Subject: Two-socket compute sled

Hello,

Our customers run mixed workloads in one modular rack enclosure, and we need a two-socket compute sled for it. We expect to build 30,000 a year.

The sled stands on edge in its bay. The shell is 250.2 mm wide and 42.1 mm high, and the sled 620.3 mm long overall to the faces of the rear fabric connectors, each within 0.5 mm. The bay's broad wall lies 1.3 mm off the shell. A side wall has a window near the front whose edges can take thrust, and two 6 mm guide pins stand 150 mm apart at the rear. Mating the connectors takes 400 N over the last 6 mm.

It must hold two 205 W processors (3,647-contact sockets, at least 750 N clamping, case limit 84 °C), 24 DDR4 modules 31.25 mm high and six 15 mm 2.5-inch drives reached from the front. It also needs storage, boot, management and network electronics, plus a power button, USB and service ports and a readable address label at the front. Many sleds ship part-filled.

The enclosure supplies 12 V, at most 850 W, and draws up to 50 l/s front to rear at 500 Pa. Inlet air reaches 35 °C.

One technician swaps a sled without tools while its neighbours run. Closing it may take 70 N at the hand, and any latch 30 N. Fully fitted it may weigh 10 kg, and it will be picked up by its cover. Service touch points are blue. It must survive a 20 g shipping shock and meet Class A radio emissions.

Sheet metal, plastics and heat sinks together should cost under €190.

We have press, folding, machining, moulding, die-casting and board-assembly shops. Regular suppliers do extrusion, forging, welding, springs, painting, plating, die-cut films and cooling parts.

Regards,
Server platforms purchasing

**Design reasoning**

**What the bay leaves us**

Height is the scarce dimension. A memory module, its seat and the board must share 42.1 mm with two sheets of steel. Heat comes next: 410 W sits in two processors. I budget 760 W for a full sled, which is 63 A at 12 V. A 14 K air rise then needs 760/(1.2 × 1005 × 14) = 0.045 m³/s, or 45 l/s.

**Fitting everything into 42.1 mm**

1. **Processors in line.** Side by side, each needs an 88 mm sink and twelve slots at 9.4 mm pitch, 201 mm in all. Two need 402 mm, and the shell has 250. I put one behind the other, 164 mm apart, with six slots on each side. The price is warm air at the rear processor.

2. **Board low in the tray.** The board's top is 6 mm above the sled's underside. A module seated 2.4 mm higher ends at 39.65 mm, at least 1.3 mm under the cover. The 2.5 mm socket backplates just fit beneath the board.

3. **Drives flat, three across and two high.** On edge a drive is 69.85 mm tall, so it cannot stand. Each bay is 76.2 × 17.1 mm clear. The three columns leave about 12 mm at the left for the control panel, so its USB port stands upright.

4. **Cards upright at the right.** Full-height memory leaves no room for cards above it. A 38 mm lane beside the banks takes the management card and boot module in line, with the RAID card next to the wall. The network card lies flat at the rear on a guide block, and a second place stays free.

**Seating 400 N with one hand**

5. **One lever under the drives.** Two corner levers with 60 mm arms would also work, at 200 × 18/60 = 60 N each, but they need both hands and twice the pieces. One lever lies in the 3.3 mm slot between tray and cage floor. Its end is 140 mm from the pivot and its tab reaches about 18 mm. With the hand 120 mm out, the force is 400 × 18/120 = 60 N.

6. **Tab in the bay's window.** The window's front edge seats the sled and its rear edge ejects it. At 13 mm from the pivot, 30° of swing gives about 7 mm of stroke. The lever opens 70°, which brings the tab inside the outline, and then serves as the pull handle. A detent holds it open.

7. **Zinc lever.** It combines a thick bar, a 3 mm plate, a hook and a tab, so I die-cast it. A 70 N push at the end puts 544 N on the tab's tip. With 9 mm of overhang and a 3 × 8 mm section, that is 153 MPa, below the 200 MPa or more at which zinc casting alloys yield.

8. **Catch and button.** A steel bell crank holds the lever's hook. A blue button moves it 3.5 mm against a spring that reaches about 9 N.

**Cooling the second processor**

9. **Copper base, aluminium fins.** A vapour chamber spreads heat better but strains the €190 target. A 4 mm copper plate with soldered fins 0.3 mm thick at 1.7 mm pitch uses strip and simple tools.

10. **Load on the centre line.** Two springs of 430 N press on the middle of each sink. Their 860 N gives 0.24 N a contact. The two corner nuts carry no springs.

11. **Air sent where it works.** A moulded shroud joins the two sinks, closes the left lane and throttles the memory banks. Blanks dam empty slots and fill empty drive bays. I estimate 13 l/s through the fins. Taking up 205 W warms that air by about 13 K, so the rear sink works in air near 48 °C, or 50 °C with the heat of six 20 W drives.

**A shell that opens without tools**

12. **Galvanised steel, 1.0 mm for the tray and 0.8 mm for cage and cover.** Aluminium would be lighter, but the mass budget does not need it. Pre-coated strip needs no painting, which serves the cost target.

13. **Sliding cover.** Four 5 mm studs run in L-slots. The cover slides 8 mm to the rear and lifts off. A blue latch, whose own leaf is the spring, holds it forward. A conductive gasket closes the gap to the bay wall.

**Made here, or by suppliers**

- Tray, cover, cage, dividers, RAID rail and card holder: progressive dies. They need one gauge per piece, bend radii near that gauge and shallow embosses.
- Lever and guide blocks: zinc die casting, with draft and cored holes.
- Blanks, shroud, sill, panel housing, release button and latches: flame-retardant PC-ABS mouldings, with walls near 1 to 2 mm and hooks that need few slides.
- Studs and pivots: cold-headed low-carbon steel.
- Catch, socket bolsters and backplates: blanked steel.
- Processor carriers: moulded PC. Pull tabs: moulded PP, which bears a film hinge.
- Sink bases: blanked copper, ground where they meet the processor. Fins: zipped strip, nickel plated for solder.
- Chipset and RAID sinks: sawn extrusions. Network card sink: die-cast aluminium.
- Boards: laminated and assembled FR4. The system board and the backplane need heavy inner planes for the supply.
- Bought: sockets, processors, connectors, chips, screws, clinch nuts, standoffs, push pins and cables.

**Building from the tray upward**

1. Press in standoffs and nuts, stick in the insulator and rivet the rail studs.
2. Lay in lever, pivots, catch, button, tag with its label, sill and springs. Fix the trim and control panel.
3. Rivet the cage together with its dividers, screw in the backplane, fit the cage and spin the pivots over.
4. Fit the chipset sink, backplates and bolsters to the system board, then screw the board and guide blocks down.
5. Add the upright cards and cables.
6. Clip each processor to its sink and fit both as one. Add memory blanks, shroud and network card.
7. Slide on the finished cover and push in the drive blanks.

**Check against the brief**

- Shell 250.2 × 42.1 mm, sled 620.3 mm long overall: met as drawn. Tolerances that keep each within 0.5 mm are still to be set. Labels add 0.13 mm. The gasket and the tab reach into the space given for them.
- Six drives and 24 modules: met for room, with the clearances above. The drives go in carriers, which are still to be designed.
- Guide pins: met, with 6.4 mm bores 150 mm apart.
- Socket load of 750 N: met at the nominal 860 N. Spring force and fitted height may together take off 110 N at most, so their tolerances must be worked out.
- Power of 850 W: met, 760 W budgeted.
- Closing force of 70 N: to be tested. I calculate 60 N, before friction and the springs at the lever. The 6 mm stroke is met, with about 7 mm. The lever pulls on one side only, so the guide pins must keep the sled straight. Test this.
- Latches under 30 N: met by calculation, at about 9 N for the button, 10 N for the cover and 8 N for a drive blank.
- Processor case of 84 °C: to be tested. I estimate 81 °C at the rear one in 48 °C air. The drives' 2 K leave about 1 K, a thin margin that needs the full 13 l/s through the fins.
- Air at 50 l/s and 500 Pa: probably missed, to be tested. The need is 45 l/s. Sinks and memory banks alone take an estimated 380 Pa. If all the air passed the backplane's 2,000 mm² of windows, at 22 m/s, that would add at least 300 Pa; the cover's vents relieve this only in part. Larger windows alone won't do, as the drives leave no more free area in their cage, and a wider fin pitch would soon use up the rear processor's 1 K. The windows must grow and the shroud's dams must also let less air round the sinks, at more than a 14 K rise; whether the whole path then stays under 500 Pa, and the rear processor under 84 °C, must be worked out.
- Mass of 10 kg: to be weighed. I estimate 6.3 kg without memory and drives, and about 9 kg full.
- Lifting by the cover: not yet met, and to be tested. If one stud took 100 N, its shank would see 8 MPa. A carrying hand could press the 10 N latch, though, and drop the sled. A second latch, clear of both carrying hands, must hold the cover too, each able to take 200 N alone, since a jerk can double the sled's weight. Its place and form must be worked out, as a mirror of the first would meet the RAID rail.
- Shock of 20 g: to be tested. The RAID card can rise 1.3 mm before its tabs meet the cover. If its contacts can part in that travel, the tabs must be taller.
- Class A emissions: to be tested. The cover's vent squares are 4.1 mm across but 5.4 mm on the diagonal, and a slot near its rear is 25 mm long. The backplane's windows, behind plastic blanks, reach 27 mm. What these leak must be worked out along with the larger air windows.
- Cost of €190: not costed. The pieces must be priced and summed before release. Coated strip, the single lever and the plain copper base serve it.
- Blue touch points: not yet met. The tag, the cover's thumb grip and the memory ejectors must still be made blue. Left in nickel and black, the lever's grip, the drive blanks' tabs and the shroud's finger pocket would miss this, so they are painted blue, which adds a little cost. The boot module's pull tab is moulded in blue. The model gives each piece one finish, so it shows the whole lever blue, and the blanks and shroud black.
- Address label readable at the front: met. On the cage top it would be hidden in the bay, so it lies on the tag, which pulls out 40 mm. The label is 36 mm long, comes out whole and is printed with the sled's network address.
- Tool-free swap, power button and front ports: met. For a swap beside running neighbours, the power connector's earth makes first and the signal pins, one of which lets the sled switch on, make last. A limit on the inrush current isn't shown and must be designed. The drive cage itself is riveted in and cannot be removed in service.
- Storage, boot, management and network cards: met for room. The fast memory, PCIe, SAS and USB 3 lanes are not yet routed.

**A choked air path and a cover that can let go**

The model that follows does not yet have the freer air path, the second latch or the last blue touch points. All must be in it before release.

design.py (build123d, millimetres) builds the pieces and their assembly, and ends with product, the parts list, where each made piece names the folder of its shop programs. Its other words: bodies: what moves as one, the first standing still; joins: how the copies of a body hold; joints: a tree, each at 0 in the pose drawn; after: joints that move first; holds_by: the pair that keeps a setting, or hand, or load; lifts_off: kept on by its weight, or free to be pulled out; stops: copies that meet at the end of a range; followers: pushed along until they touch; springs: their two ends; cables: drawn only; order: each copy with the way it comes from, and how far; show: about six seconds of the product at work; comes_out: pulls right out; bends: pressed aside as the other moves; part_of: the larger machine; in_place: wound, tied or threaded where it sits; limbs: a latch, tab or flap that bends as part of its piece; yearly: how many are made in a year; spec: the ratings, loads, sizes and flows of such a product; tools: tool points with their payload. Part 1 of 3:

FILE: design.py
"""Two-socket compute sled for a modular enclosure: six 2.5-inch bays, 24 memory slots, one ejector lever."""
from itertools import pairwise
from math import atan2, cos, degrees, hypot, radians, sin, tan

from build123d import *


# Shell; y = 0 is its front edge
HALF, HEIGHT, LENGTH = 125.1, 42.1, 620.3
FLOOR, SHEET = 1.0, 0.8  # gauges of the tray, and of cage and cover; each bends at a radius of its gauge
ROOF = HEIGHT - SHEET
LEFT_END, RIGHT_END, LIP_EDGE = 588, 572, 95
HEMS = [((-116, 90), LEFT_END, 592), ((98, 121), RIGHT_END, 575.5)]  # across, root, end; left open
JOG, JOG_Z, JOG_ANGLE, WALL_TOP, SKIRT_Z = 0.9, 26.3, 25, 40.8, 28.6  # the walls step in under the skirts
JOG_RUN = JOG / tan(radians(JOG_ANGLE))
SEAM, LIP_END, RECESS = 92, 99, 0.3
PIN_D, PIN_SHANK, PIN_HEAD, STUD_L, STUD_Z = 5, 4.1, 5.2, 2.2, 34.5  # studs and pivots are shoulder rivets
SCREW_D, RIVET_D, HEAD_D, HEAD_H = 2.5, 2.5, 4.7, 0.55  # flush screws and rivets
CLINCH_D, INSERT_D, INSERT_L = 4.2, 3.5, 3  # shanks of self-clinching nuts and standoffs; heat-set inserts
CAGE_SCREWS = [(1, 14), (1, 69), (-1, 26), (-1, 84)]  # side, y
CAGE_STUDS = [(1, 26), (1, 84), (-1, 41), (-1, 69)]
COVER_STUDS = [(side, y) for side in (1, -1) for y in (138, 377)]
COVER_SLIDE = 8
TRIM_SCREWS, TRIM_NOTCHES = [(14, 18), (7.5, 8.5), (20, 8.5)], (8, 14.5, 30, 36.5)  # y, z; z
TAB_WINDOW = (8, 27)
SIDE_VENT, SIDE_VENT_PITCH, SIDE_VENT_AT, SIDE_VENT_ROWS = 3.4, 5.2, (95.7, 6.3), (12, 12, 9, 9)  # from the lower rear hole
REAR_SLOT = (554, 19)  # ends under the step of the wall
DIMPLE_Z, DIMPLE_H, DIMPLES, RAIL_STUDS = 16.3, 1.2, (223, 372, 421), (170, 255, 347, 438)
TOP_VENT, TOP_VENT_PITCH, TOP_VENT_AT, TOP_VENTS = 4.1, 5.3, (1, 124.8), (35, 3)
BAND_Y, GRIP_X, GRIP_GROOVES, COVER_SLOT = (115.5, 134), (98, 115), (150, 156, 162), (94, 553.5)
GASKET_Y, GASKET_W, GASKET_H, GASKET_L = 138.5, 6, 2, 245  # the enclosure's wall squeezes it by a third
LATCH_X, LATCH_Y, LATCH_W, LATCH_ROOT, LATCH_T, LATCH_PRESS = -107.7, 156.5, 13.5, 131, 2.2, 4.5
LATCH_RIVETS = [(LATCH_X + dx, 126.5) for dx in (-5.8, 5.8)]
LUG_X, LUG_Y, LUG_Z = LATCH_X - 8.7, (155, 159), (36.4, 38)  # the latch's lug in the left wall
LABELS = {"Service label": (204, 366), "Rating label": (74, 35), "Serial label": (37, 17), "Address label": (18, 36)}
SERVICE_AT, RATINGS_AT, SERIAL_AT, ADDRESS_Y = (-15, 375), [(-59, 64.5), (59, 64.5)], (0, 53), 19  # the address lies on the tag, and comes out whole
LABEL_T, FILM_T = 0.125, 0.25

# Drive cage: bays for 2.5-inch drives, 69.85 x 100.45 x 15 (SFF-8201), in carriers
BAY_W, BAY_H, CAGE_Z, MID_Z = 77, 17.1, 4.3, 22.6
WALLS = [-111.5 + BAY_W * i for i in range(4)]
BAYS = [(x + BAY_W / 2, MID_Z + row * (BAY_H + SHEET) / 2) for x in WALLS[:3] for row in (-1, 1)]
FLANGE, RIVET_IN, SIDE_RIVETS, DIVIDER_RIVET, SIDE_TABS, DIVIDER_TAB = 9, 5, (9.5, 45, 73), 14, (24, 83), 4.5
WALL_RIVETS = [(x, y) for x in (WALLS[0] + RIVET_IN, WALLS[3] - RIVET_IN) for y in SIDE_RIVETS]
CAGE_RIVETS = WALL_RIVETS + [(x - RIVET_IN, DIVIDER_RIVET) for x in WALLS[1:3]]
FOOT_TABS, FOOT_L = {20: SHEET, 60: SHEET, 100: 2.8}, 8  # y: depth
GUIDES, GUIDE_L, GUIDE_H, GUIDE_SHIFT, BAY_KEY = (4.5, 20.5, 42, 64, 86), 6, 2.6, 8, (20.5, -4.5)  # the key: y, z from the bay's middle
BLANK_W, BLANK_H, BLANK_WALL, BLANK_STOP = BAY_W - SHEET - 0.5, BAY_H + 0.2, 1.8, 1.2
PAD, PAD_H, PAD_FRONT, LIP_FRONT, SCALLOP, SCALLOP_X, BLANK_BACK = (-17, 19), 10.4, -3, -2.5, 3.5, 32, 11.5
ARM_X, ARM_H, ARM_PRESS, THUMB_REST, VANE_X, VANE_Y, VANE_H = 35.6, 10, 4.3, (20.2, 23.2), 25, (7, 8.6), 8.6
BLANK_DEPTH, ARM_ROOT, BARB_Y, BARB_H = 30, 28, 5.5, 6.6
BACKPLANE_Y, BACKPLANE_T, PCB = 116.5, 2.4, 1.6
BACKPLANE_BACK = BACKPLANE_Y + BACKPLANE_T
EAR_X, EAR_Z, BACKPLANE_FOOT = -6.5, (MID_Z - 9, MID_Z + 9), 40  # its screws, from a divider; its feet in the cage floor
BACKPLANE_SCREWS = [(x + EAR_X, z) for x in WALLS[1:3] for z in EAR_Z]
RECEPTACLES = [(x + 4.8, z - 4) for x, z in BAYS]  # SFF-8223: the plug lies 4.8 toward its power end and 3.5 over the drive's underside

# Lever, catch and tag, under the cage floor
PIVOT, SWING, HUB_R, LEVER_TIP, LEVER_END, LEVER_FRONT, TAB_TIP = (114, 11), 70, 6.5, -26, 121.8, -14, 132
LEVER_Z, BAR_Z, LEVER_GAP, STOP_R = (1.15, 4.15), (0.2, 4.7), 0.6, 30  # the gap lets the hook pass the catch with room to spare
OVERTRAVEL = round(degrees(LEVER_GAP / (PIVOT[0] - LEVER_TIP)), 2)
STOP_AT = (PIVOT[0] - STOP_R * sin(radians(SWING)), PIVOT[1] + STOP_R * cos(radians(SWING)))
HEEL_X, HEEL_Y, HEEL_STEP, HEEL_PEG, HEEL_PEG_D = 115, LEVER_FRONT + 2.4, 2.4, (118.5, -8.5), 2.5
CATCH_AT, CATCH_T, CATCH_ARM, CATCH_SWING = (-18, 22), 2, 15.2, 10.8
PINS = [PIVOT, CATCH_AT, STOP_AT]  # riveted in the tray and in the cage floor; their shoulders set the lever's slot
NOSE_Y, NOSE_TAPER = (CATCH_AT[1] - 14, CATCH_AT[1] - 10), 1  # the hook's nose is tapered, to find the slot
DETENT_ANGLE, DETENT_R, DETENT_W, DETENT_L, DETENT_Y = SWING + 72.7, 34.8, 2.8, 20, 50  # an arm of the sill holds the lever open
BUTTON_X, BUTTON_W, BUTTON_TRAVEL, STEM_W, BUTTON_LUG_X, BUTTON_LUG_Y = -38, 19.5, 3.5, 16, -10.5, (4, 8)
SPRING_Y, SPRING_L, SPRING_D, SPRING_WIRE = 24.5, 14, 2.8, 0.4
KICK_T, KICK_W, KICK_BEND, KICK_ROOT, KICK_HOOK, KICK_REACH, KICK_ANGLE = 0.6, 2.8, (44, 22.6), 16, 7, 28, 10
TAG_X, TAG_W, TAG_L, TAG_T, TAG_TRAVEL, TAG_LUG, TAG_LUG_Y = -83, 23, 63, 1.6, 40, 1.5, (44, 48)
SKIN_Z, RAIL, SILL_PEGS = 3.3, 2, [(-104, 30), (15, 8), (101, 60)]

# Control panel
PANEL_X, PANEL_FRONT, PANEL_DEPTH, PANEL_WALL, PANEL_BOARD_X, PANEL_PCB = -112.2, -0.5, 16, 1.5, -115.2, 1.2
PANEL_END, PANEL_TONGUE, PANEL_FIXING_DEPTH = 58, (2.5, 25.5), 5.6
PANEL_SCREWS, PANEL_FIXINGS, PANEL_HEADER = [(24, 8), (52, 20)], [(33, 17), (46, 9)], (41, 29.5)  # y, z
USB_Z, MICRO_Z, PANEL_VENT_AT, PANEL_VENT_PITCH = 20.8, 35.4, (-119.2, 29.4), 1.6
KEY_X, KEY_Z, KEY_W, KEY_H, KEY_TRAVEL = -119.4, 6.1, 6.8, 7, 0.25
KEY_BACK, KEY_FLANGE = PANEL_FRONT + PANEL_WALL + 1.5, (KEY_W + 1.2, KEY_H + 1.6)
LAMP_AT = (4.3, 11.4)  # y, z

# System board and what stands on it
BOARD_Z, BOARD_T, BOARD_HALF, BOARD_Y = 4, 2, 122, (128, 571)
DECK = BOARD_Z + BOARD_T
CPUS, CPU_WATTS = [(-14.5, 271), (-14.5, 435)], 205
SINK_W, SINK_L, SINK_Z, SINK_T, FIN_H = 88, 108, 14, 4, 22.3
FIN_Z = SINK_Z + SINK_T
FIN_T, FIN_PITCH, FIN_FLANGE_L, FINS, SIDE_FINS, SIDE_FIN_L, SIDE_FIN_Y = 0.3, 1.7, 2, 32, 10, 30.5, 24.75
FRONT_TOP = {2: 1.5, 11.25: 0, 12.75: 1, SINK_L: 0}  # steps in the fins' top edge; reach from a cross band's middle: depth
REAR_TOP = {10.75: 0, 13.25: 2, SINK_L: 1}
LOAD_NUTS, CORNER_NUTS, CORNER_CLIPS = [(-36, 0), (36, 0)], [(36, -46.5), (-36, 46.5)], [(-36, -46.5), (36, 46.5)]
NUTS = LOAD_NUTS + CORNER_NUTS  # only the middle two are sprung, so that the load lies on the centre line
BOLSTER_T, BACKPLATE_T, LOAD_SPRING_L, LOAD_SPRING_D, LOAD_WIRE = 1.5, 2.5, 17, 12.5, 2.5
BOLSTER_SCREWS, RING_Z, RING_T, RING_GROOVE = [(x, y) for x in (-36, 36) for y in (-24, 24)], 1, 0.7, 5.3
NUT_LEAD, NUT_BORE = 5, 13  # a nut's plain lead-in, and the end of its thread
PACKAGE, PACKAGE_LID, PACKAGE_Z, PACKAGE_T = (56.5, 76), (50, 68), DECK + 3, 1.6  # LGA3647
CARRIER_T, CARRIER_HOLE, CARRIER_HOOKS = 1.5, 6, {-1: 8, 1: 14}  # end: width; unlike hooks key it to the socket
BACKPLATE_Z = BOARD_Z - FILM_T - BACKPLATE_T
DIMM_PITCH, DIMM_FIRST, DIMM_SHIFT = 9.4, 50.5, -17.5
BANK = [DIMM_FIRST + i * DIMM_PITCH for i in range(6)]
DIMMS = [(x + side * dx, y + DIMM_SHIFT) for x, y in CPUS for side in (-1, 1) for dx in BANK]
MODULE_L, MODULE_H, MODULE_T, MODULE_SEAT = 133.35, 31.25, 1.4, 2.4  # DDR4 module, JEDEC MO-309
BANK_RIBS = [(x + side * (BANK[0] + BANK[-1]) / 2, y + DIMM_SHIFT + dy) for x, y in CPUS for side in (-1, 1) for dy in (-51, 0, 51)]
CHIPSET, CHIP_H, CHIPSET_SINK, PAD_T = (5, 161), 2.4, 41, 0.8
CHIPSET_BASE, PUSH_PINS, PUSH_PIN_D, PUSH_SPRING_L, PUSH_SPRING_D, PUSH_WIRE = 2.5, [(-24, 7), (24, -7)], 3, 6, 5, 0.5
CHIPSET_TOP = DECK + CHIP_H + CHIPSET_BASE
SHROUD_AT, SHROUD_Z, SHROUD_BAR = (CPUS[0][0], 336), (39, 40.5), (-10, 12)
POCKET_X, POCKET_Y, POCKET_Z = (-46.2, -35), (-17, 20), 30
SHROUD_WALL_X, SHROUD_WALL_Y, BAFFLE_ENDS, BAFFLE_T, DAM_GAP = 45.2, (-35, 69), (-107.5, 106), 1.7, 7
FABRICS, FABRIC_Y, CARD_Z = (-93, 57), 563, 24
WING, WING_T, WING_STEP, WING_END, CARD_H = 24.5, 3.5, 11, 25, CARD_Z - DECK
NOSE, BROW, BROW_W, BROW_Z, BORE_D, BORE_H, FUNNEL_D = 31, 35.5, 11, 12, 6.4, 7, 9
WING_SCREWS, POSTS, CARD_SCREW, STACK = [(-14.5, 0), (14.5, 0)], [(-14, -58), (52, -40)], (0, 24), (-9, -29)
FABRIC_CHIP, FABRIC_SINK_X, FABRIC_SINK_SCREWS, PIN_PITCH, PLUG_X = (14, -14), 34, [(0, 3), (28, -31)], 5, 15.6
WING_PEGS, WING_PEG_D, BORE_L = [(-19.5, 4), (19.5, 4)], 2.5, 22
CARD = (FABRICS[0], FABRIC_Y)
POWER_AT, INNER_USB, INNER_USB_LIFT = (108, 541), (8, 562), 2.5  # the inner port's mouth looks toward -x
USB_LEGS, USB_LEG_D = [(-6.57, 9.6), (6.57, 9.6)], 2.3  # USB 3.0 Standard-A shell: across, and from its mouth
BOARD_SCREWS = [(-116, 165), (-45, 165), (92, 165), (-100, 331), (70, 331), (-14.5, 345), (-14.5, 505), (108, 495), (109, 402)]
WING_HOLES = [(x + dx, FABRIC_Y + dy) for x in FABRICS for dx, dy in WING_SCREWS]
PANEL_PLUG, DRIVE_POWER_PLUG, BACKPLANE_PLUGS = (-100, 150), (-60, 150), ((113, 22), (-60, 35))

# Upright cards in the right-hand lane
RISER_X, RAID_X, CARD_FOOT, CARD_SHOULDER, CARD_TOP, LANE_TOP, FIXING_Z = 100, 117.5, DECK + 3, 18, 38.3, 39.6, 28
MANAGEMENT, BOOT, RAID = (RISER_X, 231, -13), (RISER_X, 368, 13), (RAID_X, 402, 5)  # each socket's x and y, and its key along -y
FINGERS_L, CARD_KEY_W = 50, 1.6
MANAGEMENT_Y, HOLDER_Y, HOLDER_X, HOLDER_T, HOLDER_POST, HOLDER_SCREWS = (162, 300), (226, 300), 92.5, 1, 6, (253, 291)
HOLDER_BACK = RISER_X + PCB / 2 + HOLDER_POST
BOOT_Y, BOOT_X, BOOT_T, BOOT_MIDDLE, BOOT_PIN_D, BOOT_LUG_W, BOOT_LUG_Z = (311, 414), (96, 106.5), 1.2, 355, 2.5, 6, (31, 33)
BOOT_PINS = [(RISER_X + (PCB + BOOT_PIN_D) / 2 + 0.05, BOOT_MIDDLE + side * 28) for side in (-1, 1)]
PULL_TABS, PULL_SLOT, PULL_T, PULL_LEAF, PULL_LEAF_T = [(97.3, 261.5), (95, BOOT_MIDDLE)], 23, 1.2, 11, 1.1
PULL_SHOULDER, PULL_SHOULDER_Z, FILM_HINGE = 1.5, (-4.4, -BOOT_T - 0.1), (1.5, 0.35)  # the hinge: long, thick
RAID_Y, RAID_FACE, RAID_STEP = (129, 561), RAID_X - PCB / 2, (539, 27)  # it steps up over the power connector
RAID_SINKS, RAID_SINK_W, RAID_SINK_H = {"Cache sink": (202, 251), "RAID sink": (270, 384), "Expander sink": (420, 495)}, 8.5, 20.8
RAID_CHIP, RAID_CHIP_H, SPACER_L = 17, 2.2, 3
RAID_CHIPS = [sum(ends) / 2 for ends in RAID_SINKS.values()]
RAID_SCREWS, RAID_BOLTS = [y for y0, y1 in RAID_SINKS.values() for y in (y0 + 9, y1 - 9)], (163, 526)
RAIL_X, RAIL_Y, RAIL_Z, RAIL_LIP, RAIL_GAPS = (120.8, 121.6), (127, 540), 11, 117.8, [(184, 201), (207, 245), (332, 349), (398, 403), (458.5, 475.5)]
CLIPS, CLIP_L, CLIP_SEAT, CLIP_BARB, CLIP_TOP = (192.5, 340.5, 467), 14, 37, 30, (38.5, 40)
UPLINK_Y, UPLINK_W, UPLINK_Z = (537, 565), 20, (26.6, 39)
SAS_W, SAS_H, SAS_PLUG, SAS_Z = 24, 6, 7, BACKPLANE_PLUGS[1][1]  # SlimSAS 8i, SFF-8654
SAS_Y = BACKPLANE_BACK + SAS_H + SAS_PLUG + SAS_W / 2

PX, NX, PY, NY, PZ, NZ = (1, 0, 0), (-1, 0, 0), (0, 1, 0), (0, -1, 0), (0, 0, 1), (0, 0, -1)
CUT, DRAFT = Mode.SUBTRACT, 0.6
ON = (Align.CENTER, Align.CENTER, Align.MIN)


# ---------------------------------------------------------------- features

def span(middle, size):
    return middle - size / 2, middle + size / 2


def facing(at, way):
    """A sketch plane; its x runs along the sled where it can."""
    return Plane(at, x_dir=PX if way[1] else PY, z_dir=way)


def pull(plane, sketch, depth, draft=0, mode=Mode.ADD):
    """Extrudes a flat sketch from a plane, with draft."""
    solid = extrude(sketch, abs(depth), dir=PZ, taper=draft, mode=Mode.PRIVATE)
    return add(plane * (solid if depth > 0 else solid.mirror(Plane.XY)), mode=mode)


def block(x, y, z, way=PZ, draft=0, r=0, mode=Mode.ADD):
    """A block between three pairs of limits, drafted along way."""
    size, middle = Vector(*(abs(b - a) for a, b in (x, y, z))), Vector(*((a + b) / 2 for a, b in (x, y, z)))
    depth = abs(size.dot(Vector(way)))
    plane = facing(middle - Vector(way) * depth / 2, way)
    with BuildSketch(mode=Mode.PRIVATE) as s:
        Rectangle(abs(size.dot(plane.x_dir)), abs(size.dot(plane.y_dir)))
        if r:
            fillet(s.vertices(), r)
    return pull(plane, s.sketch, depth, draft, mode)


def boss(at, way, d, h, draft=0, mode=Mode.ADD):
    with BuildSketch(mode=Mode.PRIVATE) as s:
        Circle(d / 2)
    return pull(facing(at, way), s.sketch, h, draft, mode)


def prism(plane, points, depth, draft=0, r=0, mode=Mode.ADD):
    with BuildSketch(mode=Mode.PRIVATE) as s:
        Polygon(*points, align=None)
        if r:
            fillet(s.vertices(), r)
    return pull(plane, s.sketch, depth, draft, mode)


def turned(points):
    """Revolves (radius, z) about z."""
    with BuildSketch(Plane.XZ) as s:
        Polygon(*points, align=None)
    return revolve(s.sketch, Axis.Z)


def bent(plane, points, t, depth, r=None):
    """Sheet along a bent middle line."""
    with BuildSketch(plane) as s:
        with BuildLine():
            FilletPolyline(*points, radius=(r or t) + t / 2)
        trace(line_width=t)
    return extrude(s.sketch, abs(depth), dir=plane.z_dir * depth)


def hems(z, t, up):
    for (x0, x1), root, end in HEMS:
        r = 1.3 * t
        y, over = end - r - t / 2, z + up * 2 * r
        with BuildSketch(Plane.YZ.offset(x0)) as s:
            with BuildLine():
                Line((root, z), (y, z))
                ThreePointArc((y, z), (y + r, z + up * r), (y, over))
                Line((y, over), (y - 4 * t, over))
            trace(line_width=t)
        extrude(s.sketch, x1 - x0, dir=PX)


def form(kind, at, way, **sizes):
    """A die form. It lies on the sheet's face at `at`, and way points out of that face."""
    return {"form": kind, "at": at, "way": way, **sizes}


def countersink(at, way, d=HEAD_D):
    return form("countersink", at, way, d=d, hole=round(d - 2 * HEAD_H, 2))


def recess(x, y, h=RECESS, r=3):
    return form("emboss", (sum(x) / 2, sum(y) / 2, ROOF), NZ, l=y[1] - y[0], w=x[1] - x[0], r=r, h=h)


def press(forms, t):
    for f in forms:
        face = facing(f["at"], f["way"])
        back, h = face.offset(-t), f.get("h")
        if f["form"] == "countersink":
            boss(face.origin, tuple(-face.z_dir), f["d"], HEAD_H, 45, CUT)
        elif f["form"] == "emboss":
            with BuildSketch(mode=Mode.PRIVATE) as s:
                Circle(f["d"] / 2 + h) if "d" in f else RectangleRounded(f["l"] + 2 * h, f["w"] + 2 * h, f["r"] + h)
            pull(face, s.sketch, h, 45)
            pull(back, s.sketch, h, 45, CUT)
        elif f["form"] == "lance":
            add(back * Box(f["w"], f["l"], t, align=ON, mode=Mode.PRIVATE), mode=CUT)
            add(back * Pos(0, -f["l"] / 2) * Box(f["w"], t, f["l"] + t / 2, align=ON, mode=Mode.PRIVATE))
        if hole := f.get("hole"):
            boss(back.origin, f["way"], hole, t + (h or 0), mode=CUT)


def drill(points, d, z=0, depth=10):
    with BuildSketch(Plane.XY.offset(z)) as s:
        with Locations(*points):
            Circle(d / 2)
    extrude(s.sketch, depth, mode=CUT)


def around(centres, offsets):
    return [(x + dx, y + dy) for x, y in centres for dx, dy in offsets]


# ---------------------------------------------------------------- shell

TRAY_FORMS = [
    *[countersink((HALF, y, z), PX) for y, z in TRIM_SCREWS],
    *[countersink((-HALF, y, z), NX) for y, z in PANEL_FIXINGS],
    *[countersink((x, y, 0), NZ, PIN_HEAD) for x, y in PINS],
    *[form("emboss", (HALF - FLOOR, y, DIMPLE_Z), NX, d=9, h=DIMPLE_H) for y in DIMPLES],
    *[form("emboss", (HALF - FLOOR, y, DIMPLE_Z), NX, d=5.6, h=DIMPLE_H, hole=RIVET_D + 0.1) for y in RAIL_STUDS],
    *[form("emboss", (x, y, FLOOR), PZ, l=3, w=BANK[-1] - BANK[0], r=1, h=BOARD_Z - FLOOR) for x, y in BANK_RIBS]]  # they bear the memory slots

def stud_slot(y, run):
    """Open and flared at the top; with a run it is an L."""
    r, low, high = PIN_D / 2, STUD_Z - PIN_D / 2 - 0.1, STUD_Z + PIN_D / 2 + 0.1
    front, rear = span(y + run - 0.2 if run else y, PIN_D + 0.4)
    leg = [(front, high), (y - r, high), (y - r, low)] if run else [(front, low)]
    Polygon((rear, low), (rear, WALL_TOP - 2), (rear + 2, HEIGHT), (front - 2, HEIGHT), (front, WALL_TOP - 2), *leg, align=None)

def make_tray(forms=TRAY_FORMS):
    x, (y0, y1), (z0, z1) = HALF - FLOOR / 2, LUG_Y, LUG_Z
    wall = [(x, FLOOR / 2), (x, JOG_Z), (x - JOG, JOG_Z + JOG_RUN), (x - JOG, WALL_TOP)]
    with BuildPart() as p:
        bent(Plane.XZ, [(-u, v) for u, v in wall[::-1]] + wall, FLOOR, -LEFT_END)
        block((LIP_EDGE, HALF), (RIGHT_END, LEFT_END), (0, HEIGHT), mode=CUT)
        block((-HALF, PANEL_X + 0.2), (0, PANEL_DEPTH), (0, HEIGHT), mode=CUT)
        block((HALF - 3, HALF), TAB_WINDOW, (0, CAGE_Z + 0.2), mode=CUT)  # the lever's tab swings through here
        hems(FLOOR / 2, FLOOR, 1)
        press(forms, FLOOR)
        for side in (1, -1):
            with BuildSketch(Plane.YZ.offset(side * (HALF - FLOOR))) as s:
                for studs, run in ((CAGE_STUDS, 0), (COVER_STUDS, COVER_SLIDE)):
                    for y in (y for wall_side, y in studs if wall_side == side):
                        stud_slot(y, run)
                with Locations(*[(y, STUD_Z) for wall_side, y in CAGE_SCREWS if wall_side == side]):
                    Circle(CLINCH_D / 2)
                if side == 1:
                    with Locations(*around([SIDE_VENT_AT], [(-i * SIDE_VENT_PITCH, j * SIDE_VENT_PITCH) for j, n in enumerate(SIDE_VENT_ROWS) for i in range(n)])):
                        RectangleRounded(SIDE_VENT, SIDE_VENT, 0.5)
                    with Locations(REAR_SLOT):
                        RectangleRounded(4, 10, 1)
                else:  # the hook that the cover latch ducks under
                    Polygon((y0 - 0.5, z0 - 2.6), (y1 + COVER_SLIDE + 0.6, z0 - 2.6), (y1 + COVER_SLIDE + 0.6, HEIGHT), (y1 + 3.6, HEIGHT),
                            (y1 + 3.6, z1 + 0.6), (y1 + 1.3, z1 - 1.3), (y1 + 0.5, z1 - 1.3), (y1 + 0.5, z1 + 0.4), (y0 - 0.5, z1 + 0.4), align=None)
            extrude(s.sketch, 1.5, both=True, mode=CUT)
        drill(BOARD_SCREWS + WING_HOLES, CLINCH_D)
        drill(SILL_PEGS[1:2], 3.2)
        with BuildSketch():  # the sill's far pegs have slots, which point at its middle one
            for x, y in SILL_PEGS[::2]:
                with Locations((x, y)):
                    SlotOverall(4.8, 3.3, rotation=degrees(atan2(y - SILL_PEGS[1][1], x - SILL_PEGS[1][0])))
        extrude(amount=FLOOR, mode=CUT)
    return p.part


def lid(y0, y1):
    """The section that cage top and cover share."""
    x, z = HALF - SHEET / 2, HEIGHT - SHEET / 2
    bent(Plane.XZ.offset(-y0), [(-x, SKIRT_Z), (-x, z), (x, z), (x, SKIRT_Z)], SHEET, y0 - y1)


CAGE_TOP_FORMS = [
    recess((-99.5, 99.5), (43, 85)),
    *[countersink((x, y, HEIGHT), PZ) for x, y in CAGE_RIVETS],
    *[countersink((side * HALF, y, STUD_Z), (side, 0, 0)) for side, y in CAGE_SCREWS],
    *[countersink((side * HALF, y, STUD_Z), (side, 0, 0), PIN_HEAD) for side, y in CAGE_STUDS]]


def make_cage_top(forms=CAGE_TOP_FORMS):
    z, root = HEIGHT - SHEET / 2, SEAM - 3
    with BuildPart() as p:
        lid(0, SEAM)
        block((-HALF, PANEL_X + 0.2), (0, PANEL_DEPTH), (0, HEIGHT), mode=CUT)
        block((-121, 121), (root, SEAM), (0, HEIGHT), mode=CUT)
        bent(Plane.YZ.offset(-118), [(root, z), (root + 1.4, z), (root + 1.4 + JOG_RUN, z - JOG), (LIP_END, z - JOG)], SHEET, 236)
        press(forms, SHEET)
        with BuildSketch(Plane.XY.offset(ROOF)):  # I-slots for the walls' tabs
            with Locations(*[(x, y) for x in WALLS[::3] for y in SIDE_TABS], *[(x, DIVIDER_TAB) for x in WALLS[1:3]]):
                Rectangle(SHEET + 0.2, 4)
                with Locations((0, -2), (0, 2)):
                    RectangleRounded(3.2, 1.6, 0.5)
        extrude(amount=SHEET, mode=CUT)
    return p.part


def guides(x, side, shift):
    """Lanced ledges between the upper and the lower bay; a bay's left wall also has a key, which stops a blank that is upside down."""
    places = [(y + shift, MID_Z) for y in GUIDES] + [(BAY_KEY[0], z + BAY_KEY[1]) for _, z in BAYS[:2] if side > 0]
    return [form("lance", (x + side * SHEET / 2, y, z + side * GUIDE_H / 2), (side, 0, 0), l=GUIDE_H, w=GUIDE_L, rise=90) for y, z in places]


def bay_wall(x, flanges, tabs, end):
    """Leaves of a wall's top only its flanges, its tabs and the front edge that the blanks stop on."""
    top, limits = ROOF - 2.5, [0, *[y for pair in flanges for y in pair], end]
    for y in zip(limits[::2], limits[1::2]):
        block(span(x, 20), y, (top, HEIGHT), mode=CUT)
    block(span(x, SHEET), (0, 3), (top, ROOF - 0.1))
    for y in tabs:
        block(span(x, SHEET), span(y, 4.6), (top, HEIGHT))


def barb_windows(x):
    for _, z in BAYS[:2]:
        block(span(x, SHEET), (BARB_Y - 0.5, BARB_Y + 5), span(z, BARB_H + 1), PX, r=0.5, mode=CUT)


CAGE_FLOOR_FORMS = guides(WALLS[0], 1, 0) + guides(WALLS[3], -1, 0) + [countersink((x, y, CAGE_Z + SHEET), PZ, PIN_HEAD) for x, y in PINS]


def make_cage_floor(forms=CAGE_FLOOR_FORMS):
    left, right, low, high, end = WALLS[0], WALLS[3], CAGE_Z + SHEET / 2, ROOF - SHEET / 2, BACKPLANE_Y + 7
    slot = (BACKPLANE_Y - 0.1, BACKPLANE_BACK + 0.1)
    with BuildPart() as p:
        bent(Plane.XZ, [(left + FLANGE, high), (left, high), (left, low), (right, low), (right, high), (right - FLANGE, high)], SHEET, -end)
        for x in (left, right):
            bay_wall(x, [span(y, 10) for y in SIDE_RIVETS], SIDE_TABS, end)
            block(span(x, SHEET), slot, (MID_Z, HEIGHT), mode=CUT)
            block(span(x, SHEET), (BACKPLANE_Y, end), (ROOF - 4.5, HEIGHT), mode=CUT)  # the cover latch slides over here
        for x, _ in RECEPTACLES[::2]:
            block(span(x, BACKPLANE_FOOT + 3), slot, span(low, SHEET), r=0.5, mode=CUT)
        barb_windows(right)
        press(forms, SHEET)
        drill(WALL_RIVETS, RIVET_D + 0.1, ROOF - SHEET)
        for x, y in around([(x, 0) for x in WALLS[1:3]], [(0, y) for y in FOOT_TABS]):
            block(span(x, SHEET + 0.2), span(y, FOOT_L + 0.2), span(low, SHEET), mode=CUT)
    return p.part


DIVIDER_FORMS = [*guides(0, 1, GUIDE_SHIFT), *guides(0, -1, 0)]


def make_divider(forms=DIVIDER_FORMS):
    high, end, back = ROOF - SHEET / 2, BACKPLANE_Y - 2.5, BACKPLANE_Y - SHEET / 2
    with BuildPart() as p:
        bent(Plane.XZ, [(0, CAGE_Z + SHEET), (0, high), (-FLANGE, high)], SHEET, -end)
        bay_wall(0, [span(DIVIDER_RIVET, 10), (LIP_END + 2, end - 3)], [DIVIDER_TAB], end)
        bent(Plane.XY.offset(EAR_Z[0] - 5), [(0, end), (0, back), (EAR_X - 5, back)], SHEET, EAR_Z[1] - EAR_Z[0] + 10)
        for z in EAR_Z:
            boss((EAR_X, BACKPLANE_Y, z), NY, CLINCH_D, SHEET, mode=CUT)
        for y, depth in FOOT_TABS.items():
            block(span(0, SHEET), span(y, FOOT_L), (CAGE_Z + SHEET - depth, CAGE_Z + SHEET))
        barb_windows(0)
        press(forms, SHEET)
        drill([(-RIVET_IN, DIVIDER_RIVET)], RIVET_D + 0.1, ROOF - SHEET)
    return p.part


COVER_FORMS = [
    recess((-118, -97.5), BAND_Y, r=2), recess((-95, 104), BAND_Y, r=2),  # one band in two
    recess((-94, 91), (148, 189)),  # it stops short of the service label
    *[recess(GRIP_X, span(y, 3.2), 0.6, 1) for y in GRIP_GROOVES],  # thumb grip
    *[countersink((side * HALF, y, STUD_Z), (side, 0, 0), PIN_HEAD) for side, y in COVER_STUDS]]


def make_cover(forms=COVER_FORMS):
    with BuildPart() as p:
        lid(SEAM + 0.3, LEFT_END)
        block((LIP_EDGE, HALF), (RIGHT_END, LEFT_END), (0, HEIGHT), mode=CUT)
        for side in (-1, 1):  # reliefs in the bends, at the gasket's ends
            block((side * GASKET_L / 2, side * HALF), span(GASKET_Y, GASKET_W + 2), (HEIGHT - 2.5 * SHEET, HEIGHT), mode=CUT)
        hems(HEIGHT - SHEET / 2, SHEET, -1)
        press(forms, SHEET)
        with BuildSketch(Plane.XY.offset(ROOF - 1)):
            with Locations(TOP_VENT_AT):
                with GridLocations(TOP_VENT_PITCH, TOP_VENT_PITCH, *TOP_VENTS):
                    RectangleRounded(TOP_VENT, TOP_VENT, 0.5)
            with Locations((LATCH_X, LATCH_Y + 0.5)):
                RectangleRounded(LATCH_W + 6, LATCH_W + 3, 1)
            with Locations(COVER_SLOT):
                SlotOverall(25, 3.5, rotation=90)
            with Locations(*LATCH_RIVETS):
                Circle(RIVET_D / 2 + 0.05)
        extrude(amount=2, mode=CUT)
    return p.part


def make_cover_latch():
    top, x, key, (y0, y1) = ROOF - RECESS, LATCH_X, span(LATCH_Y, LATCH_W), LUG_Y
    tip, inner, root = JOG - HALF + 0.1, LUG_X + 3.2, (key[0] + 1, key[1] - 1)
    with BuildPart() as p:
        block(span(x, 18), (LATCH_ROOT - 10, LATCH_ROOT), (top - LATCH_T, top), r=1)
        block(span(x, LATCH_W), (LATCH_ROOT - 1, key[1]), (top - LATCH_T, top), r=1)  # leaf
        block(span(x, LATCH_W), key, (top, top + 0.7), r=1)
        prism(Plane((x, LATCH_Y, top + 0.7)), [(-4, -2.5), (0, 0), (4, -2.5), (4, -0.5), (0, 2.5), (-4, -0.5)], 0.3)  # thumb ridge
        block((LUG_X, inner), root, (LUG_Z[1], top))
        prism(Plane.XY.offset(LUG_Z[0]), [(tip, y0), (tip + 1.5, y0), (LUG_X, root[0]), (inner, root[0]), (inner, root[1]), (LUG_X, root[1]),
                                          (tip + 1.5, y1), (tip, y1)], LUG_Z[1] - LUG_Z[0])
        drill(LATCH_RIVETS, RIVET_D + 0.1, top - LATCH_T)
    return p.part


def rivet_tail(t, riveted):
    """From the axis to the shoulder. It is spun flush, at z = 0, into a countersink in sheet of thickness t."""
    shank, head = PIN_SHANK / 2 - 0.02, PIN_HEAD / 2 - 0.02
    spare = HEAD_H * ((head ** 2 + head * shank) / shank ** 2 - 2) / 3  # the length of shank that fills the countersink
    tail = [(0, 0), (head, 0), (shank, -HEAD_H)] if riveted else [(0, spare), (shank, spare)]
    return tail + [(shank, -t), (PIN_D / 2, -t)]


def make_stud(riveted=True):
    r, tip = PIN_D / 2, -SHEET - STUD_L
    with BuildPart() as p:
        turned(rivet_tail(SHEET, riveted) + [(r, tip + 0.3), (r - 0.3, tip), (0, tip)])
    return p.part


def make_pivot(riveted=True):
    with BuildPart() as p:
        turned(rivet_tail(FLOOR, riveted) + [(r, -CAGE_Z - SHEET - z) for r, z in rivet_tail(SHEET, riveted)[::-1]])
    return p.part


def make_gasket():
    with BuildPart() as p:
        with BuildSketch(Plane.YZ):
            Ellipse(GASKET_W / 2, GASKET_H)
            split(bisect_by=Plane.ZX)
        extrude(amount=GASKET_L / 2, both=True)
    return p.part


def make_label(name):
    with BuildPart() as p:
        block(span(0, LABELS[name][0]), span(0, LABELS[name][1]), (0, LABEL_T), r=2.5)
    return p.part


# ---------------------------------------------------------------- front


def make_drive_blank():
    """About the middle of its bay's mouth. Its face is closed: air enters by the open sides of the pad and round the arm's vane."""
    side, wall, back, end, lips = BLANK_W / 2, BLANK_WALL, BLANK_BACK, BLANK_DEPTH, LIP_FRONT
    inside, body, groove, barb = BLANK_H - 2 * wall, BAY_H - 0.3, LIP_FRONT + 1.2, side + BLANK_STOP
    with BuildPart() as p:
        block((-side, barb - 0.2), (lips, 0), span(0, BLANK_H), NY, DRAFT)  # its lips stop on the right wall's edge
        block((-side, side), (0, end), span(0, body), PY, DRAFT)  # rides on the bay's guides
        for way, x in zip((-1, 1), PAD):  # finger scallops
            prism(Plane.XY.offset(-BLANK_H), [(way * SCALLOP_X, lips), (way * (SCALLOP_X - 2.5), SCALLOP), (x + way * 0.5, SCALLOP), (x - way * 0.3, lips)][::way],
                  2 * BLANK_H, mode=CUT)
        block((wall - side, PAD[0]), (lips, back - wall), span(0, inside), PY, DRAFT, mode=CUT)
        block((PAD[1], barb), (lips, back - wall), span(0, inside), PY, DRAFT, mode=CUT)
        block((wall - side, THUMB_REST[1] - wall), (back, end), span(0, body - 2 * wall), NY, DRAFT, mode=CUT)
        block((PAD[0] - 0.6, PAD[1] + 0.6), (0, back), span(0, body - 2 * wall - 0.4), NY, DRAFT, mode=CUT)
        block((PAD[0] - 1, PAD[1] + 1), (lips, groove), span(0, inside - 0.4), mode=CUT)  # grooves over and under the pad
        block(PAD, (PAD_FRONT + 0.5, 0), span(0, PAD_H), NY)
        block(PAD, (PAD_FRONT, PAD_FRONT + 0.5), span(0, PAD_H), NY, 45)
        block((PAD[0] + wall, PAD[1] - wall), (PAD_FRONT + wall, 0), span(0, PAD_H - 2 * wall), NY, 3, mode=CUT)
        block(THUMB_REST, (0.5, back - wall), span(0, VANE_H), NY, DRAFT)
        block((-barb, wall - side), (lips, 0), span(0, 11.5), NY)  # stops on the left wall's edge
        block((-barb, 3 - side), (BAY_KEY[0] - GUIDE_L, end), span(BAY_KEY[1], 2.2), NY, DRAFT, mode=CUT)  # keyway
        block((THUMB_REST[1], barb), (back - wall, ARM_ROOT), span(0, inside - 0.4), PY, DRAFT, mode=CUT)
        block(span(ARM_X, 3), (PAD_FRONT + 0.4, ARM_ROOT), span(0, ARM_H + 0.4), NY, DRAFT)  # spring arm
        block(span(ARM_X, 2.3), (PAD_FRONT, PAD_FRONT + 0.4), span(0, ARM_H - 0.3), NY, 45)
        prism(Plane.XY.offset(-VANE_H / 2), [(ARM_X, 0), (ARM_X, VANE_Y[1]), (VANE_X, VANE_Y[1]), (VANE_X, VANE_Y[0]), (ARM_X - 2.4, VANE_Y[0]), (ARM_X - 1, 0)], VANE_H)
        block((VANE_X - 0.3, ARM_X - 1.05), (VANE_Y[1], end), span(0, VANE_H + 0.5), NY, DRAFT, mode=CUT)
        block((ARM_X, barb), (BARB_Y, BARB_Y + 6), span(0, BARB_H - 0.4), PY, DRAFT)
        prism(Plane((0, BARB_Y, -BARB_H / 2)), [(barb + 0.1, 0.5), (barb + 0.1, 7), (ARM_X + 1.3, 7), (ARM_X + 1.3, 6)], BARB_H, mode=CUT)  # lead-in
        block((ARM_X + 1.1, barb), (BARB_Y + 6, end), span(0, BARB_H), NY, DRAFT, mode=CUT)
    return p.part


def panel_room():
    with BuildPart() as p:
        block((PANEL_WALL - HALF, PANEL_X), (PANEL_FRONT + PANEL_WALL, PANEL_DEPTH + 1), (PANEL_WALL, HEIGHT - PANEL_WALL), NX, DRAFT)
    return p.part


def make_panel_housing():
    front, outer, face = (PANEL_FRONT - 1, PANEL_FRONT + 2), FLOOR - HALF, PANEL_BOARD_X
    inner = outer + PANEL_WALL
    with BuildPart() as p:
        block((-HALF, PANEL_X), (PANEL_FRONT, PANEL_DEPTH), (0, HEIGHT), NX, DRAFT)
        add(panel_room(), mode=CUT)
        block((outer, inner), (PANEL_DEPTH - 3, PANEL_END), PANEL_TONGUE)  # tongue and bosses
        for y, z in PANEL_SCREWS:
            boss((inner, y, z), PX, 5.6, face - inner, DRAFT)
            boss((face, y, z), NX, 2.1, face - inner, DRAFT, CUT)
        for y, z in PANEL_FIXINGS:
            boss((inner, y, z), PX, 5.6, PANEL_FIXING_DEPTH, DRAFT)
            boss((outer, y, z), PX, 2.05, PANEL_FIXING_DEPTH, DRAFT, CUT)
        block((face - 6.2, face + 0.2), front, span(USB_Z, 13.7), PY, r=0.5, mode=CUT)  # USB type A
        block((face - 3, face + 0.2), front, span(MICRO_Z, 8), PY, r=0.8, mode=CUT)  # USB micro-AB
        block(span(KEY_X, KEY_W + 0.3), front, span(KEY_Z, KEY_H + 0.3), PY, r=1, mode=CUT)
        for i in range(-2, 3):
            block(span(PANEL_VENT_AT[0] + PANEL_VENT_PITCH * i, 1), front, span(PANEL_VENT_AT[1], 1), PY, mode=CUT)
    return p.part


def make_power_button():
    """Smoked; a prism on its flange turns the lamp's light forward into it."""
    flange, tip = (KEY_BACK - 1, KEY_BACK), LAMP_AT[0] + 1.2
    with BuildPart() as p:
        block(span(0, KEY_W), (PANEL_FRONT, flange[0]), span(0, KEY_H), NY, r=0.8)
        block(span(0, KEY_FLANGE[0]), flange, span(0, KEY_FLANGE[1]), NY, r=0.5)
        prism(Plane.XY.offset(LAMP_AT[1] - KEY_Z - 1.3), [(3, flange[0]), (3, tip), (2.5, tip), (0.5, tip - 2), (0.5, flange[0])], 2.6)
    return p.part


def make_trim():
    left, inner = WALLS[3] + 0.6, HALF - FLOOR
    with BuildPart() as p:
        block((left, HALF), (-1.6, -0.1), (BAR_Z[1] + 0.3, ROOF), PX, DRAFT)
        block((left, left + 1.5), (-0.5, 24), (BAR_Z[1] + 0.1, 23), PX, DRAFT)
        for y, z in TRIM_SCREWS:
            boss((left + 1.5, y, z), PX, 2 * INSERT_D, inner - left - 1.5, 2)
            boss((inner, y, z), NX, INSERT_D, inner - left, DRAFT, CUT)
        for z in TRIM_NOTCHES:
            block((HALF - 2.8, HALF), (-2, 0), span(z, 2.4), mode=CUT)
    return p.part


# ---------------------------------------------------------------- lever

def polar(r, angle):
    return PIVOT[0] + r * cos(radians(angle)), PIVOT[1] + r * sin(radians(angle))

def make_lever():
    """Its tab turns in a window of the enclosure's wall: the front edge seats the sled, the rear edge ejects it, at 9 to 1."""
    (px, py), (z0, z1) = PIVOT, LEVER_Z
    notch = degrees(atan2(-py, HALF - FLOOR - px)) - SWING - 5  # this edge stays clear of the tray's wall
    clear = hypot(HALF - px, py) + 0.6  # the bar swings round the tray's corner
    bar = [(LEVER_TIP, -LEVER_GAP), (LEVER_TIP, LEVER_FRONT + 5), (LEVER_TIP + 2, LEVER_FRONT), (LEVER_END - 2, LEVER_FRONT),
           (LEVER_END, LEVER_FRONT + 2), (LEVER_END, -LEVER_GAP)]
    root, nose = -2 - CATCH_AT[1], NOSE_Y[1] - CATCH_AT[1]
    hook = [(1.7, root), (7, root), (7, nose), (3, nose), (-0.6, 1 - CATCH_ARM), (-0.6, 0.1 - CATCH_ARM), (1.7, 0.1 - CATCH_ARM)]
    with BuildPart() as p:
        for z in BAR_Z:
            prism(Plane.XY.offset(z0), bar, z - z0, 2, 0.8)
        boss((px, py, BAR_Z[1]), NZ, 2 * clear, BAR_Z[1], 2, CUT)
        block((HEEL_X, HALF), (HEEL_Y, 0), (0, HEEL_STEP), mode=CUT)
        with BuildSketch(Plane.XY.offset(z0)):
            Polygon((px - 56, -2), polar(clear + 2, notch), PIVOT, (px + 9, py), (px + 9, py + STOP_R + 3), (px + PIN_D / 2, py + STOP_R + 3),
                    (px + PIN_D / 2, py + STOP_R - 4), *[polar(STOP_R - 4, angle) for angle in (110, 135, 160)], (px - 26, py + HUB_R),
                    (px - 48, py + HUB_R), align=None)  # the finger behind the pivot meets the stop pin
            with Locations(PIVOT):
                Circle(HUB_R)
            with Locations((px - 3, py + 2)):  # locking tab
                RectangleRounded(TAB_TIP - px + 3, 8, 2.5, align=(Align.MIN, Align.CENTER))
            Polygon(*around([CATCH_AT], hook), align=None)
        extrude(amount=z1 - z0)
        for z, way in zip(LEVER_Z, (1, -1)):
            prism(Plane.YZ.offset(CATCH_AT[0] - 2), [(NOSE_Y[0], z), (NOSE_Y[1], z), (NOSE_Y[1], z + way * NOSE_TAPER)][::way], 10, mode=CUT)
        drill([PIVOT], PIN_D + 0.2)
        drill([HEEL_PEG], HEEL_PEG_D + 0.2)
        boss((*HEEL_PEG, BAR_Z[1]), NZ, HEEL_PEG_D + 1.6, 0.7, 45, CUT)
    return p.part


def make_heel(staked=True):
    """The lever's bumper: once the tab has parted the connectors, it eases the sled on. Its peg is heat-staked"""
    x, y = LEVER_END + 0.1, LEVER_FRONT + 1.5
    with BuildPart() as p:
        block((HEEL_X + 0.1, x + 1), (HEEL_Y + 0.1, -5.4), (BAR_Z[0], HEEL_STEP))
        for z in BAR_Z:
            prism(Plane.XY.offset(HEEL_STEP), [(x, y), (HALF - 1.5, y), (HALF, y + 2.5), (HALF, -3.5), (x, -3.5)], z - HEEL_STEP)
        boss((*HEEL_PEG, HEEL_STEP), PZ, HEEL_PEG_D, BAR_Z[1] - HEEL_STEP + (0 if staked else 0.6))
        if staked:
            boss((*HEEL_PEG, BAR_Z[1]), NZ, HEEL_PEG_D + 1.56, 0.8, 45)
    return p.part


def make_catch():
    """A bell crank: the button pushes its long arm, and its tooth leaves the lever's hook."""
    tooth, tail = -CATCH_ARM, BUTTON_X - CATCH_AT[0] - 4
    with BuildPart() as p:
        with BuildSketch() as s:
            Polygon((tail, 2.5), (tail, -2), (-5.5, -2), (-5.5, tooth - 4.3), (-2, tooth - 4.3), (1.2, tooth - 1), (1.2, tooth), (-1.5, tooth),
                    (-1.5, -4), (0, 2.5), align=None)
            Circle(HUB_R)
            fillet(s.vertices().filter_by(lambda v: v.X < -5.4), 1)
            Circle(PIN_D / 2 + 0.1, mode=CUT)
        extrude(amount=CATCH_T)
    return p.part


def make_release_button():
    z, tip = (FLOOR + 0.15, SKIN_Z - 0.15), CATCH_AT[1] - 2
    with BuildPart() as p:
        with BuildSketch(Plane.XY.offset(z[1])) as head:
            with Locations((0, -BUTTON_TRAVEL - 0.1)):
                RectangleRounded(BUTTON_W, 8, 1.2, align=(Align.CENTER, Align.MAX))
            with Locations((0, -51)):  # thumb hollow
                Circle(40, mode=CUT)
        for end in BAR_Z:
            extrude(head.sketch, end - z[1])
        block(span(0, STEM_W), (-9, -5.5), (0, 2.9), r=1, mode=CUT)
        block(span(0, STEM_W), (-4.5, 12), z)
        block((BUTTON_LUG_X, 0), BUTTON_LUG_Y, z)
        block(span(0, 5), (4, tip), z, r=2.4)
    return p.part


def coil(d, wire, length):
    with BuildPart() as p:
        Cylinder(d / 2, length, align=ON)
        Hole(d / 2 - wire)
    return p.part


def make_catch_spring():
    return coil(SPRING_D, SPRING_WIRE, SPRING_L)


def make_kick_spring():
    a = radians(KICK_ANGLE)
    with BuildPart() as p:
        bent(Plane.XY, [(-KICK_ROOT, KICK_HOOK), (-KICK_ROOT, 0), (0, 0), (KICK_REACH * cos(a), -KICK_REACH * sin(a))], KICK_T, KICK_W, 4 * KICK_T)
    return p.part


def make_sill():
    """Fills the slot under the cage, and guides tag, button and springs."""
    (kx, ky), (cx, cy), tag, stem = KICK_BEND, CATCH_AT, TAG_W / 2 + 0.2, STEM_W / 2 + 0.2
    rails, through, across, seat = (FLOOR, SKIN_Z), (FLOOR, CAGE_Z), (PANEL_X + 0.4, kx + 8), SPRING_Y + SPRING_L
    hook, wing, (r0, r1) = kx - KICK_ROOT, (across[1], SILL_PEGS[2][0] + 5), (DETENT_R, DETENT_R + DETENT_W)
    with BuildPart() as p:
        block(across, (0, TAG_L + RAIL), (SKIN_Z, CAGE_Z))
        block(across, (TAG_L, TAG_L + RAIL), rails)
        for x in ((across[0], TAG_X - tag), (TAG_X + tag, BUTTON_X - stem), (cx + 9, across[1])):
            block(x, (0, RAIL), rails)
        for side in (-1, 1):
            outside = TAG_X + side * (tag + TAG_LUG + RAIL)
            block((TAG_X + side * tag, outside), (0, TAG_LUG_Y[0] - TAG_TRAVEL), rails)
            block((outside - side * RAIL, outside), (0, TAG_L), rails)
            block(span(BUTTON_X + side * 2.6, RAIL), (SPRING_Y + 5, seat), rails)
        for y in ((0, BUTTON_LUG_Y[0]), (BUTTON_LUG_Y[1] + BUTTON_TRAVEL, 16)):
            block((BUTTON_X + BUTTON_LUG_X - 0.2, BUTTON_X - stem), y, rails)
        block((BUTTON_X + stem, BUTTON_X + stem + RAIL), (0, 16), rails)
        block(span(BUTTON_X, 7.2), (seat, seat + RAIL), rails)
        block(span(BUTTON_X, SPRING_D + 0.4), (SPRING_Y - 1, seat), through, mode=CUT)
        block((cx - 2, cx + 9), (0, cy - 8), through, mode=CUT)  # the lever's hook enters here
        for width, z, end, mode in ((KICK_T + 4.2, rails, RAIL, Mode.ADD), (KICK_T + 0.3, through, 0.2, CUT)):  # the kick spring's seat
            block((hook + 4, kx - 1), span(ky, width), z, mode=mode)
            block(span(hook, width), (ky + 3.5, ky + KICK_HOOK + end), z, mode=mode)
        block((hook - 1, hook + 4), (ky - 1, ky + 3.5), through, mode=CUT)
        block((kx - 1, across[1]), (ky - 6, ky + 2), through, mode=CUT)
        block(wing, (DETENT_Y, TAG_L + RAIL), (SKIN_Z, CAGE_Z))
        for y in (DETENT_Y, TAG_L):
            block(wing, (y, y + RAIL), rails)
        prism(Plane((*PIVOT, LEVER_Z[0])).rotated((0, 0, DETENT_ANGLE)),  # the lever's finger snaps past this tooth just before its stop
              [(r1, -DETENT_L - 1), (r1, 2), (r0, 2), (r0 - 1.6, 0), (r0, -6), (r0, -DETENT_L - 4)], LEVER_Z[1] - LEVER_Z[0])
        drill([CATCH_AT], PIN_D + 0.4)
        for x, y in SILL_PEGS:
            boss((x, y, SKIN_Z), NZ, 3, SKIN_Z - 0.3)
    return p.part


def make_tag():
    w = TAG_W / 2
    with BuildPart() as p:
        prism(Plane.XY, [(-w, 0.8), (-w, -2), (2 - w, LEVER_FRONT), (w - 2, LEVER_FRONT), (w, -2), (w, 0.8)], TAG_T, r=1)
        block((-w, w), (-1, TAG_L), (0, TAG_T))
        block(span(0, TAG_W + 2 * TAG_LUG), TAG_LUG_Y, (0, TAG_T))  # stop lugs
        block(span(w - 2.4, 1.6), (TAG_LUG_Y[1], TAG_L), (0, TAG_T), mode=CUT)  # a prong, whose tip rubs on the sill
        block((w, w + TAG_LUG + 0.7), (TAG_L - 3, TAG_L), (0, TAG_T))
        block((-w - TAG_LUG - 0.1, -w), (TAG_L - 3, TAG_L), (0, TAG_T))
        block(span(0, 4), span(LEVER_FRONT, 3), (1, TAG_T), mode=CUT)  # nail nick
    return p.part


# ---------------------------------------------------------------- boards

def board(outline, t, holes=()):
    with BuildPart() as p:
        prism(Plane.XY, outline, t, r=1)
        for points, d in holes:
            drill(points, d)
    return p.part


def make_system_board():
    (y0, y1), x = BOARD_Y, BOARD_HALF
    notches = [(u, y + v) for y in RAIL_STUDS for u, v in ((x, -4.5), (x - 3.5, -4.5), (x - 3.5, 4.5), (x, 4.5))]  # it lifts out past the rail's studs
    pegs = around([(x, FABRIC_Y) for x in FABRICS], WING_PEGS)
    legs = [(INNER_USB[0] + v, INNER_USB[1] + u) for u, v in USB_LEGS]
    return board([(-x, y0), (x, y0), *notches, (x, y1 - 10), (94, y1 - 10), (94, y1), (-x, y1)], BOARD_T,
                 [(BOARD_SCREWS + WING_HOLES + around(CPUS, BOLSTER_SCREWS), 3.2), (around(CPUS, NUTS), 4.3), (pegs, WING_PEG_D + 0.1), (legs, USB_LEG_D),
                  (around([CHIPSET], PUSH_PINS), PUSH_PIN_D + 0.1)])


def make_backplane():
    """Lies as seen from the front: its y is the sled's z. A foot under each receptacle stands in the cage floor."""
    left, right, low, high = WALLS[0], WALLS[3], CAGE_Z + SHEET + 0.4, 39.5
    feet = [(x + side * BACKPLANE_FOOT / 2, z) for x, _ in RECEPTACLES[::2] for side in (-1, 1) for z in (low, low - 3)[::-side]]
    windows = [((x + x0, x + x1), z) for x, _ in BAYS[::2] for x0, x1 in ((-32, -5), (0, 26)) for z in ((13.8, 23.4), (31.8, 36.5))]
    with BuildPart() as p:
        add(board([(left + 1, low), *feet, (right - 1, low), (right - 1, MID_Z), (right + 2.5, MID_Z), (right + 2.5, high), (left - 3, high),
                   (left - 3, MID_Z), (left + 1, MID_Z)], BACKPLANE_T, [(BACKPLANE_SCREWS, 3.2)]))
        for (x0, x1), (z0, z1) in windows:  # for air, but where the data plug and the 5 V converter stand
            if not (x0 < BACKPLANE_PLUGS[1][0] < x1 and z0 < BACKPLANE_PLUGS[1][1] < z1):
                block((max(x0, left + 15), x1), (z0, z1), (0, BACKPLANE_T), r=1.5, mode=CUT)
    return p.part


def make_panel_board():
    """Lies as seen from the left: its x is the sled's -y, its y the sled's z."""
    return board([(-1.3, 2), (-1.3, 40), (-PANEL_END, 40), (-PANEL_END, 2)], PANEL_PCB,
                 [([(-y, z) for y, z in PANEL_SCREWS], 2.7), ([(-v, USB_Z + u) for u, v in USB_LEGS], USB_LEG_D)])
